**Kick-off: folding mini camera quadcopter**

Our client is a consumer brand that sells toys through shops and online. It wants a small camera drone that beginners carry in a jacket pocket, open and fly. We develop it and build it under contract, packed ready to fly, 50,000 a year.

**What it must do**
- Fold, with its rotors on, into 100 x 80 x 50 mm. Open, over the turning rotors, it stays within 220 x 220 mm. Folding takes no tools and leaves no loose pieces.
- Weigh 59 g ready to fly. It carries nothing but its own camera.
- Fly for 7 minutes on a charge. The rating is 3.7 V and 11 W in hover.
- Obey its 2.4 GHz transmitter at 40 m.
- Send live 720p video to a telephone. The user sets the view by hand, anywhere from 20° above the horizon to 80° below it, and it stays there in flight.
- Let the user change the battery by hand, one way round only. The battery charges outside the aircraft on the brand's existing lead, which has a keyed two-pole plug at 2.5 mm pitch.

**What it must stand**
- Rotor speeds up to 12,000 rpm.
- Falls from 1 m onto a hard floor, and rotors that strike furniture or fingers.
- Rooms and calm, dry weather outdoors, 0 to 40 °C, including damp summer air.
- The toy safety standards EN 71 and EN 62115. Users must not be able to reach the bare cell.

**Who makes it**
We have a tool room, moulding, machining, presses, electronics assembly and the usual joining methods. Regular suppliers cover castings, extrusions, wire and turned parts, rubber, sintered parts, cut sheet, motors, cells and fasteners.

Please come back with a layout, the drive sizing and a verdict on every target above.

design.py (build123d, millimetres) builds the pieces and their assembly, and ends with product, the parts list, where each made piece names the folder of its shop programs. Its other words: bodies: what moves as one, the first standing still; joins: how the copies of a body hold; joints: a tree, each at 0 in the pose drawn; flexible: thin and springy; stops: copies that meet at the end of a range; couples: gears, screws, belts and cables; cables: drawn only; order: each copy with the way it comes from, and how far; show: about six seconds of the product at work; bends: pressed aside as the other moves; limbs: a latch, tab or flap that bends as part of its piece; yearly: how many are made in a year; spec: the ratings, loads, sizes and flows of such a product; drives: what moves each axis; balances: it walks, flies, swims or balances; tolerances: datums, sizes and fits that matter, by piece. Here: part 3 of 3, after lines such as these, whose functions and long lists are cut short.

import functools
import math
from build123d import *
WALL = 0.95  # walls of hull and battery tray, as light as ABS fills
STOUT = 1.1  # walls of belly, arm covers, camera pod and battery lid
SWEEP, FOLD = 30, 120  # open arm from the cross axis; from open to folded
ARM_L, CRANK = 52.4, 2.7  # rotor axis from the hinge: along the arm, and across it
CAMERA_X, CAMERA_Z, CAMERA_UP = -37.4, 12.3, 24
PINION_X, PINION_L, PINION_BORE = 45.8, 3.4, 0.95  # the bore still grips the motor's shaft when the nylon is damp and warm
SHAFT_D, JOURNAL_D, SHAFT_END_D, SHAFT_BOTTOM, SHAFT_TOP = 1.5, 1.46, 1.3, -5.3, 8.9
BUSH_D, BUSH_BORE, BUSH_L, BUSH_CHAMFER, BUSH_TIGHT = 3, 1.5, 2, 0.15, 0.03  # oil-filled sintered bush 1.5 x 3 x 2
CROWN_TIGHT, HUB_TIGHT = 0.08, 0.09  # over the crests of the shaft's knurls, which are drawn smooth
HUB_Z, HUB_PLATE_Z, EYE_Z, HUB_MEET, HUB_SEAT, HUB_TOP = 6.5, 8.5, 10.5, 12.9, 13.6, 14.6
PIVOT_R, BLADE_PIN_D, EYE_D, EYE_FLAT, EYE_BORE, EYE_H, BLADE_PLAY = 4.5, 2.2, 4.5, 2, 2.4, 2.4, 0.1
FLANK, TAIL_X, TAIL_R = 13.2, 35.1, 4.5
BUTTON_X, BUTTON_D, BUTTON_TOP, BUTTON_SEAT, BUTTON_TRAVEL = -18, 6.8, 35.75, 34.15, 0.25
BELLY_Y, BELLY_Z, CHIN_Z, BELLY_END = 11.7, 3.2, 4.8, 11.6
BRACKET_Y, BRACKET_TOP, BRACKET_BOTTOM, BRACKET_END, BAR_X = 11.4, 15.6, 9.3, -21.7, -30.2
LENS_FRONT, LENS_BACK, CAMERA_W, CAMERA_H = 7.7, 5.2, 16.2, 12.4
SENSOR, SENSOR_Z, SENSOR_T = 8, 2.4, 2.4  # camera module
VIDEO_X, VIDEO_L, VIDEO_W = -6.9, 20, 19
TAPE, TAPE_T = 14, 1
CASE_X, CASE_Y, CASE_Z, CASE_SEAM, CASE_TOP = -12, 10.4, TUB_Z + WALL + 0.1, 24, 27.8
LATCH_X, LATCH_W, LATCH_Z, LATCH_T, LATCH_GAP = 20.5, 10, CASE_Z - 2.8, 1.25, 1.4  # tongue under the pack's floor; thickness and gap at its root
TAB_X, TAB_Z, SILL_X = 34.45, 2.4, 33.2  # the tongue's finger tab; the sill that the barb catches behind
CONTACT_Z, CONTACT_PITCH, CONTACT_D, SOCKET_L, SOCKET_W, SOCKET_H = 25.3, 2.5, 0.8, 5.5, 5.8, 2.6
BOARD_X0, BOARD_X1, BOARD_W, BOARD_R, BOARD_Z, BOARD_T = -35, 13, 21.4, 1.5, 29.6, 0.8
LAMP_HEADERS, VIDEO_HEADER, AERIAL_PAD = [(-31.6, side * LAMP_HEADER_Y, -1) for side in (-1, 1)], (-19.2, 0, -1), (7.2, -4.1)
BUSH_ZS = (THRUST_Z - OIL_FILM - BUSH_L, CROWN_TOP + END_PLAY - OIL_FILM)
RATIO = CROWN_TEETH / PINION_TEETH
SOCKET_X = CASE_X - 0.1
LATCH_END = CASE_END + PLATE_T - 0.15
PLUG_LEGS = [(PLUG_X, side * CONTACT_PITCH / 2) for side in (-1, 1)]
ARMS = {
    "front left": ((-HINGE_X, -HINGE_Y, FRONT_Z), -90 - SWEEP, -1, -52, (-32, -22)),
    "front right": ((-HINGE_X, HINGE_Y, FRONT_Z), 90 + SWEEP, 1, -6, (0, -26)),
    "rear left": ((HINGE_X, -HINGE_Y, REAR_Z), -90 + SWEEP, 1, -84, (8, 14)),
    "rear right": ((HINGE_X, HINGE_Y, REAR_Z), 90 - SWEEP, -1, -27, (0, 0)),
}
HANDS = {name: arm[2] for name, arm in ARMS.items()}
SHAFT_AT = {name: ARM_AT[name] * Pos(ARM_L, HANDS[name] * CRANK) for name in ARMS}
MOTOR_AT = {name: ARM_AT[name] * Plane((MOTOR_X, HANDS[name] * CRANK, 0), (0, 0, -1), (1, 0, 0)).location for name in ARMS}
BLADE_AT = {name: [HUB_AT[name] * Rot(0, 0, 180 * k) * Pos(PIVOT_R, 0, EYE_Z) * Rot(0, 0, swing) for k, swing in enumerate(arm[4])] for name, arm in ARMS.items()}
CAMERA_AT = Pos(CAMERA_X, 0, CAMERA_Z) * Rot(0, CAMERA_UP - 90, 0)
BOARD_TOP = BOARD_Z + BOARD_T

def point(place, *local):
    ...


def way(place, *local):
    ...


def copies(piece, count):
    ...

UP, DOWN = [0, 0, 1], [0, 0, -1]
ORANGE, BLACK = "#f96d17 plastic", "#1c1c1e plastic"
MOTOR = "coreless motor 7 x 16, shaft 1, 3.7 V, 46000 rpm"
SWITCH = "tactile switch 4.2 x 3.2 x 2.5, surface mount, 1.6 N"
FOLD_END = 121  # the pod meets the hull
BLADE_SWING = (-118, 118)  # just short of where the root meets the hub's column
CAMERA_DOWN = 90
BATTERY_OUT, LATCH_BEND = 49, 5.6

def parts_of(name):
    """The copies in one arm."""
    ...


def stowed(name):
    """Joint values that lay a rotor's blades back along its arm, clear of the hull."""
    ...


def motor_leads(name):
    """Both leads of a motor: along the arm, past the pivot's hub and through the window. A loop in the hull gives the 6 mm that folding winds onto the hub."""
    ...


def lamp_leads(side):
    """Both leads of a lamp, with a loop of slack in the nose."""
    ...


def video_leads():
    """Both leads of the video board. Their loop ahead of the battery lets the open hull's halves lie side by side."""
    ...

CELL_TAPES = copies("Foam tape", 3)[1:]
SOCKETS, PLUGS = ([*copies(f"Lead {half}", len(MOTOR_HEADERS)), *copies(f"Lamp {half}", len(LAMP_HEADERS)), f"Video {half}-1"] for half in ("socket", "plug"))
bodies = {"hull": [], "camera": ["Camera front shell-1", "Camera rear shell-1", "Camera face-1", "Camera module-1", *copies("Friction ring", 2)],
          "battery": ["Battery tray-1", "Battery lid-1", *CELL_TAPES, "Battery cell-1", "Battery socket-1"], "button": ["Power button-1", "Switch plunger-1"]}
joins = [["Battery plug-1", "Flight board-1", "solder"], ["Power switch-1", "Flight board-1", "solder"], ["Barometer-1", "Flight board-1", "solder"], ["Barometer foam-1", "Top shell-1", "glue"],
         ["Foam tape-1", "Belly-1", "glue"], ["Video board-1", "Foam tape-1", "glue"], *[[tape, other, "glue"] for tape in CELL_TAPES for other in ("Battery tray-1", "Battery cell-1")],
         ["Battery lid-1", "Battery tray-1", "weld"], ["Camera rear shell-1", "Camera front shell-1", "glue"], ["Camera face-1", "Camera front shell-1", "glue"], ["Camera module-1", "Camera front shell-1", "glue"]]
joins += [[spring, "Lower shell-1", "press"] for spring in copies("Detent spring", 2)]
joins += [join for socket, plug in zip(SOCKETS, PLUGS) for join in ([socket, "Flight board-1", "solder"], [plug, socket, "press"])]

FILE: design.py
joints = [{"name": "camera tilt", "type": "hinge", "on": "hull", "moves": "camera", "at": [CAMERA_X, 0, CAMERA_Z], "axis": [0, -1, 0], "range": [0, CAMERA_UP + CAMERA_DOWN], "holds_by": ["Friction ring-1", "Bracket cap-1"]},
          {"name": "battery slide", "type": "slide", "on": "hull", "moves": "battery", "at": [TAIL_X, 0, CASE_SEAM], "axis": [1, 0, 0], "range": [0, BATTERY_OUT], "comes_out": True,
           "after": {"battery catch": LATCH_BEND}, "holds_by": ["Battery tray-1", "Lower shell-1"]},  # the tray's barb lies 0.8 deep behind the sill until its tab is pulled
          {"name": "power button", "type": "slide", "on": "hull", "moves": "button", "at": [BUTTON_X, 0, BUTTON_SEAT], "axis": DOWN, "range": [0, BUTTON_TRAVEL], "holds_by": ["Switch plunger-1", "Power switch-1"]}]
stops = [{"joint": "camera tilt", "at": 0, "between": ["Camera rear shell-1", "Bracket cap-1"]}, {"joint": "camera tilt", "at": CAMERA_UP + CAMERA_DOWN, "between": ["Camera front shell-1", "Belly-1"]},
         {"joint": "battery slide", "at": 0, "between": ["Battery tray-1", "Top shell-1"]},
         {"joint": "power button", "at": BUTTON_TRAVEL, "between": ["Switch plunger-1", "Power switch-1"]}]
couples, drives, bends, arm_groups, rotor_steps = [], [], [], [], []
for name, (hinge, heading, hand, _, swings) in ARMS.items():
    p, (end, side) = parts_of(name), name.split()
    bodies[f"{name} arm"] = [p["housing"], p["cover"], p["motor can"], p["lower bush"], p["upper bush"], p["arm screw"], p["pod screw"], p["lead sleeve"]]
    bodies[f"{name} armature"] = [p["motor shaft"], p["pinion"]]
    bodies[f"{name} hub"] = [p["rotor shaft"], p["crown gear"], p["hub base"], p["hub cap"], p["hub screw"]]
    # The motor is bedded in silicone adhesive. The gears get plastic-safe grease.
    joins += [[p["motor can"], p["housing"], "glue"], [p["lower bush"], p["cover"], "press"], [p["upper bush"], p["housing"], "press"],
              [p["pinion"], p["motor shaft"], "press"], [p["crown gear"], p["rotor shaft"], "press"], [p["hub base"], p["rotor shaft"], "press"]]
    first = {**stowed(name), **({**stowed(f"rear {side}"), f"rear {side} fold": FOLD} if end == "front" else {})}  # the rear arms fold first
    joints += [{"name": f"{name} fold", "type": "hinge", "on": "hull", "moves": f"{name} arm", "at": list(hinge), "axis": [0, 0, -hand], "range": [0, FOLD_END], "after": first, "holds_by": [p["spring"], p["cover"]]},
               {"name": f"{name} rotor", "type": "hinge", "on": f"{name} arm", "moves": f"{name} hub", "at": point(SHAFT_AT[name], 0, 0, 0), "axis": [0, 0, hand]},
               {"name": f"{name} motor", "type": "hinge", "on": f"{name} arm", "moves": f"{name} armature", "at": point(MOTOR_AT[name], 0, 0, 0), "axis": way(MOTOR_AT[name], 0, 0, -hand)}]
    for k, (blade, place, swing) in enumerate(zip(p["blades"], BLADE_AT[name], swings), 1):
        bodies[f"{name} blade {k}"] = [blade]
        joints.append({"name": f"{name} blade {k}", "type": "hinge", "on": f"{name} hub", "moves": f"{name} blade {k}", "at": point(place, 0, 0, EYE_H / 2), "axis": UP,
                       "range": sorted(hand * limit - swing for limit in BLADE_SWING), "holds_by": "load"})  # the spinning rotor throws it out; at rest it hangs free
    stops.append({"joint": f"{name} fold", "at": 0, "between": [p["housing"], "Lower shell-1"]})
    bends.append([p["spring"], p["cover"]])
    couples.append({"follows": f"{name} motor", "drive": f"{name} rotor", "ratio": RATIO, "between": [p["pinion"], p["crown gear"]]})
    drives.append({"joint": f"{name} rotor", "by": [p["motor can"], p["motor shaft"]], "rated": 0.002, "peak": 0.0028, "speed": 46000 * 6 / RATIO})  # torques at 1.1 and 1.5 A; speed without load
    arm_groups += [
        {"group": f"{name} motor", "steps": [{"put": [p["motor can"], p["motor shaft"]]}, {"put": [p["pinion"]], "from": way(MOTOR_AT[name], 0, 0, 1), "travel": 6}]},
        {"group": f"{name} spindle", "steps": [{"put": [p["rotor shaft"]]}, {"put": [p["crown gear"]], "from": UP, "travel": 14}]},
        {"group": f"{name} cover", "steps": [{"put": [p["cover"]]}, {"put": [p["lower bush"]], "from": UP, "travel": 8}]},
        {"group": f"{name} arm", "steps": [{"put": [p["housing"]]}, {"put": [p["upper bush"]], "from": DOWN, "travel": 8}, {"put": [f"@{name} motor"], "from": DOWN, "travel": 8},
                                           {"put": [p["lead sleeve"]], "from": DOWN, "travel": 5}, {"put": [f"@{name} spindle"], "from": DOWN, "travel": 14}, {"put": [f"@{name} cover"], "from": DOWN, "travel": 10}, {"put": [p["arm screw"], p["pod screw"]], "from": DOWN, "travel": 8}]}]
    rotor_steps += [
        {"group": f"{name} rotor", "steps": [{"put": [p["hub cap"]]}, {"put": p["blades"], "from": DOWN, "travel": 7}, {"put": [p["hub base"]], "from": DOWN, "travel": 8}, {"put": [p["hub screw"]], "from": UP, "travel": 7}]},
        {"put": [f"@{name} rotor"], "from": UP, "travel": 10}]

LOOKING = way(CAMERA_AT, 0, 0, 1)
order = [
    *arm_groups,
    # Switch, barometer and sockets are placed and reflowed with the board's other parts
    {"group": "flight board", "steps": [{"put": ["Flight board-1"]}, {"put": ["Power switch-1", "Switch plunger-1"], "from": UP, "travel": 5}, {"put": ["Barometer-1"], "from": UP, "travel": 5},
                                        {"put": SOCKETS, "from": DOWN, "travel": 5}, {"put": ["Battery plug-1"], "from": DOWN, "travel": 5}]},
    {"group": "camera", "steps": [{"put": ["Camera front shell-1"]}, {"put": ["Camera module-1"], "from": way(CAMERA_AT, 0, 0, -1), "travel": 9}, {"put": ["Camera rear shell-1"], "from": way(CAMERA_AT, 0, 0, -1), "travel": 5},
                                  {"put": ["Camera face-1"], "from": LOOKING, "travel": 4}, {"put": ["Friction ring-1"], "from": [0, -1, 0], "travel": 4}, {"put": ["Friction ring-2"], "from": [0, 1, 0], "travel": 4}]},
    {"group": "bracket", "steps": [{"put": ["Bracket cap-1"]}, {"put": ["@camera"], "turn": {"at": [CAMERA_X, 0, CAMERA_Z], "axis": [0, -1, 0], "angle": CAMERA_UP}, "from": DOWN, "travel": 12}]},
    {"group": "belly", "steps": [{"put": ["Belly-1"]}, {"put": ["Foam tape-1"], "from": UP, "travel": 10}, {"put": ["Video board-1"], "from": UP, "travel": 10}, {"put": ["@bracket"], "from": UP, "travel": 14},
                                 {"put": copies("Bracket screw", 2), "from": DOWN, "travel": 13}]},
    {"group": "lower hull", "steps": [{"put": ["Lower shell-1"]}, {"put": copies("Detent spring", 2), "from": UP, "travel": 25},
                                      {"put": ["@belly"], "from": DOWN, "travel": 24}, {"put": copies("Belly screw", 2), "from": DOWN, "travel": 12}]},  # the video lead comes up through the deck
    {"group": "battery", "steps": [{"put": ["Battery tray-1"]}, {"put": CELL_TAPES, "from": UP, "travel": 16}, {"put": ["Battery cell-1"], "from": UP, "travel": 16},
                                   {"group": "battery lid", "steps": [{"put": ["Battery lid-1"]}, {"put": ["Battery socket-1"], "from": DOWN, "travel": 5}]}, {"put": ["@battery lid"], "from": UP, "travel": 7}]},
    {"put": ["Top shell-1"]},  # upside down in a nest until the hull is closed
    {"put": ["Power button-1"], "from": DOWN, "travel": 30},
    {"put": ["Barometer foam-1"], "from": DOWN, "travel": 30},
    {"put": copies("Lamp", 2), "from": DOWN, "travel": 25},
    *[{"put": [f"@{name} arm"], "from": DOWN, "travel": 12} for name in ARMS],
    {"put": ["@flight board"], "from": DOWN, "travel": 35},
    {"put": copies("Board screw", 2), "from": DOWN, "travel": 35},
    {"put": PLUGS, "from": DOWN, "travel": 20},  # on the open side of the board; the video lead's last, with the lower hull lying beside the nest
    {"put": ["@lower hull"], "from": DOWN, "travel": 32},
    {"put": copies("Hull screw", 6), "from": DOWN, "travel": 32},
    *rotor_steps,
    {"put": ["@battery"], "from": [1, 0, 0], "travel": BATTERY_OUT + 3},
]

# (0.75 A each in hover, low-side MOSFETs Q1 to Q4, two leads and a 2-pole plug each) and the power latch Q5, which the button sets and the controller holds.
# A motor's winding has 0.8 ohm and would draw 4.7 A at a stall. The controller reads a 30 milliohm shunt under each MOSFET, front and rear pair on an input each,
# holds each pair to 3 A (1.5 A a motor), which keeps the cell under its 7 A trip, and stops all motors when a pair stays at that limit at part throttle for 0.3 s.
# Switched cell voltage, 0.35 A: the video board (two leads and a 4-pole plug; the camera by its flat cable), both lamps (two leads and a 3-pole plug each, switched by Q7) and the regulator.
# 3.0 V, 40 mA: controller, inertial sensor, barometer, radio (wire aerial). There is no stop contact: at a press of the button, a stop command or a lost
# radio link the controller turns the MOSFETs off, and without its supply their pull-downs do. The cell is charged outside the aircraft.
# Firmware, transmitter and charging lead are left out
cables = [
    *[lead for name in ARMS for lead in motor_leads(name)], *lamp_leads(-1), *lamp_leads(1), *video_leads(),
    {"d": 0.2, "finish": "#b8741a plastic", "through": [  # flat cable of the camera, with a loop of slack in the belly; drawn as thick as it is, not as wide
        ["camera", point(CAMERA_AT, -1.6, 0, SENSOR_Z + 0.5), way(CAMERA_AT, 0, 0, -1)], ["camera", point(CAMERA_AT, -1.6, 0, -LENS_BACK + 0.3), way(CAMERA_AT, 0.2, 0, -1)],
        ["hull", [BAR_X - 1, 0, CAMERA_Z - 1.6], [0.4, 0, 1]], ["hull", [BAR_X + 1, 0, CAMERA_Z - 0.5], [1, 0, 0]], ["hull", [-25.8, 0, 9.5], DOWN], ["hull", [-24, 0, 6.6], [1, 0, 0]], ["hull", [-21.4, 0, 11.4], [1, 0, 0]],
        ["hull", [VIDEO_X - VIDEO_L / 2 + 1, 0, BELLY_Z + STOUT + TAPE_T + 1.3], [1, 0, 0]]]},
    *[{"d": 1, "finish": f"{colour} plastic", "through": [["battery", [SOCKET_X + SOCKET_L - 0.5, y, CASE_Z + WALL + TAPE_T + 4.5], UP], ["battery", [SOCKET_X + SOCKET_L - 0.5, y, CASE_SEAM], UP]]}
      for colour, (_, y) in zip(("black", "red"), PLUG_LEGS)],
    {"d": 0.5, "finish": "white plastic", "through": [  # aerial, a quarter wave
        ["hull", [*AERIAL_PAD, BOARD_TOP - 0.1], UP], ["hull", [AERIAL_PAD[0] - 2.6, AERIAL_PAD[1] - 1, BOARD_TOP + 3], [-1, -0.4, 0]], ["hull", [AERIAL_PAD[0] - 28, -BOARD_W / 2, BOARD_TOP + 3.2], [-1, 0, 0]]]},
]

STRAIGHT = {f"{name} blade {k}": -swing for name, arm in ARMS.items() for k, swing in enumerate(arm[4], 1)}
spun = lambda turns, more={}: {f"{name} rotor": 360 * turns + more.get(f"{name} rotor", 0) for name in ARMS}
STOWED = {joint: value for name in ARMS for joint, value in stowed(name).items()}

# Moulded bores that grip, held so that none comes out loose
gripping = lambda at, d: {"features": [{"at": at, "d": d, "size": [-0.045, 0.025]}]}
tolerances = {"Crown gear": gripping([0, 0, 0], SHAFT_D - CROWN_TIGHT), "Hub base": gripping([0, 0, HUB_Z + 1], SHAFT_END_D - HUB_TIGHT), "Pinion": gripping([0, 0, PINION_L / 2], PINION_BORE)}
for name, hand in HANDS.items():
    for half, z in zip(("cover", "housing"), BUSH_ZS):
        tolerances[parts_of(name)[half].rpartition("-")[0]] = gripping([ARM_L, hand * CRANK, z + BUSH_L / 2], BUSH_D - BUSH_TIGHT)

product = {
    "name": "Folding mini camera quadcopter",
    "yearly": 50000,
    "pieces": {
        **{piece: {"folder": piece.lower().replace(" ", "_"), "material": "ABS", "finish": ORANGE} for piece in (
            "Top shell", "Lower shell", "Belly", "Bracket cap", "Power button", "Camera front shell", "Camera rear shell", "Battery tray", "Battery lid", "Arm housing A", "Arm housing B",
            "Front left arm cover", "Front right arm cover", "Rear left arm cover", "Rear right arm cover")},
        "Detent spring": {"folder": "detent_spring", "material": "acetal (POM)", "finish": "white plastic", "flexible": True},
        "Pinion": {"folder": "pinion", "material": "PA6", "finish": "white plastic"},
        "Crown gear": {"folder": "crown_gear", "material": "acetal (POM)", "finish": "white plastic"},
        "Rotor shaft": {"folder": "rotor_shaft", "material": "stainless steel 304", "finish": "stainless steel"},
        "Bush": {"bought": "sintered bronze bush 1.5 x 3 x 2, oil-filled", "material": "sintered bronze", "finish": "bronze", "grams": 0.07},
        "Hub base": {"folder": "hub_base", "material": "PA6", "finish": BLACK},
        "Hub cap": {"folder": "hub_cap", "material": "PA6", "finish": BLACK},
        "Rotor blade A": {"folder": "rotor_blade_a", "material": "PP", "finish": "#2a2a2d plastic"},
        "Rotor blade B": {"folder": "rotor_blade_b", "material": "PP", "finish": "#2a2a2d plastic"},
        "Camera face": {"folder": "camera_face", "material": "PC", "finish": "black plastic"},
        "Foam tape": {"folder": "foam_tape", "material": "foam", "finish": "dark grey foam"},
        "Barometer foam": {"folder": "barometer_foam", "material": "foam", "finish": "dark grey foam"},
        "Flight board": {"folder": "flight_board", "material": "FR4", "finish": "green"},
        "Motor can": {"bought": MOTOR, "material": "steel, nickel plated", "finish": "nickel", "grams": 2.5},
        "Motor shaft": {"bought": MOTOR, "material": "stainless steel", "finish": "steel", "grams": 0.15},
        "Power switch": {"bought": SWITCH, "material": "PA6", "finish": "steel", "grams": 0.05},
        "Switch plunger": {"bought": SWITCH, "material": "PA6", "finish": "black plastic", "grams": 0.01},
        "Barometer": {"bought": "barometric pressure sensor BMP280, 3 V", "material": "steel", "finish": "steel", "grams": 0.01},
        "Lamp": {"bought": "LED 3", "finish": "clear"},
        "Camera module": {"bought": "camera module 720p 8 x 8 with flat cable, 2.8 V", "material": "PC", "finish": "#15181f plastic", "grams": 0.35},
        "Video board": {"bought": "Wi-Fi video module 720p with printed aerial, 3.7 V 1 W", "material": "FR4", "finish": "#1c5a34 plastic", "grams": 1.4},
        "Battery cell": {"bought": "lithium polymer pouch cell 801742, 3.7 V, 0.45 Ah, 25 C, with protection board for 7 A and thermistor", "material": "foil pouch, lithium polymer", "finish": "silver foil", "grams": 11},
        "Battery socket": {"bought": "battery socket, keyed, 2 poles at 2.5 mm, 7 A", "material": "PA6", "finish": "black plastic", "grams": 0.2},
        "Battery plug": {"bought": "battery plug for boards, angled, keyed, 2 poles at 2.5 mm, 7 A", "material": "PA6", "finish": "black plastic", "grams": 0.25},
        "Lead socket": {"bought": "wire-to-board socket, keyed, 2 poles at 1.2 mm, 1.2 high, surface mount, 2.5 A", "material": "PA6", "finish": "black plastic", "grams": 0.03},
        "Lead plug": {"bought": "wire-to-board plug, keyed, 2 poles at 1.2 mm, crimped, 2.5 A", "material": "PA6", "finish": "white plastic", "grams": 0.02},
        "Lamp socket": {"bought": "wire-to-board socket, keyed, 3 poles at 1.2 mm, 1.4 high, surface mount, 2 A", "material": "PA6", "finish": "white plastic", "grams": 0.04},
        "Lamp plug": {"bought": "wire-to-board plug, keyed, 3 poles at 1.2 mm, crimped, 2 A", "material": "PA6", "finish": "white plastic", "grams": 0.03},
        "Video socket": {"bought": "wire-to-board socket, keyed, 4 poles at 1.2 mm, 1.4 high, surface mount, 2 A", "material": "PA6", "finish": "white plastic", "grams": 0.05},
        "Video plug": {"bought": "wire-to-board plug, keyed, 4 poles at 1.2 mm, crimped, 2 A", "material": "PA6", "finish": "white plastic", "grams": 0.04},
        "Lead sleeve": {"bought": "silicone sleeve 1.3 x 2.8, 4 long", "material": "silicone", "finish": "black rubber", "grams": 0.02},
        "Friction ring": {"bought": "ORING 3x1"},
        **{f"{piece} screw": {"bought": "TAPPING 1.4x5"} for piece in ("Arm", "Hull", "Belly")},
        **{f"{piece} screw": {"bought": "TAPPING 1.2x4"} for piece in ("Board", "Bracket", "Pod")},
        "Hub screw": {"bought": "TAPPING 1.2x4", "finish": "blackened steel"},
    },
    "bodies": bodies, "joins": joins, "joints": joints, "stops": stops, "couples": couples, "drives": drives, "bends": bends, "cables": cables, "order": order, "tolerances": tolerances,
    "limbs": [{"name": "battery catch", "of": "Battery tray-1", "box": [[LATCH_X + 0.1, -LATCH_W / 2 - 0.3, TAB_Z - 1], [LATCH_END + 1, LATCH_W / 2 + 0.3, LATCH_Z + LATCH_T + 0.3]],
               "at": [LATCH_X, 0, LATCH_Z + LATCH_T / 2], "axis": [0, -1, 0], "range": [0, LATCH_BEND]}],
    "balances": True,
    "show": [
        {"move": {"power button": BUTTON_TRAVEL}, "seconds": 0.2},
        {"move": {"power button": 0}, "light": True, "seconds": 0.2},
        {"move": {**spun(1), **STRAIGHT, "camera tilt": CAMERA_UP}, "seconds": 0.8},
        {"move": {**spun(6), "camera tilt": CAMERA_UP + 60}, "seconds": 2, "steady": True},
        {"move": {**STOWED, **spun(7, STOWED), "camera tilt": CAMERA_UP}, "seconds": 1},
        {"move": {"rear left fold": FOLD, "rear right fold": FOLD}, "seconds": 1},
        {"move": {"front left fold": FOLD, "front right fold": FOLD}, "seconds": 1},
    ],
    "spec": {"grams": 59, "volts": 3.7, "watts": 11, "run_hours": 0.117, "use": "toy", "rpm": 12000},
}
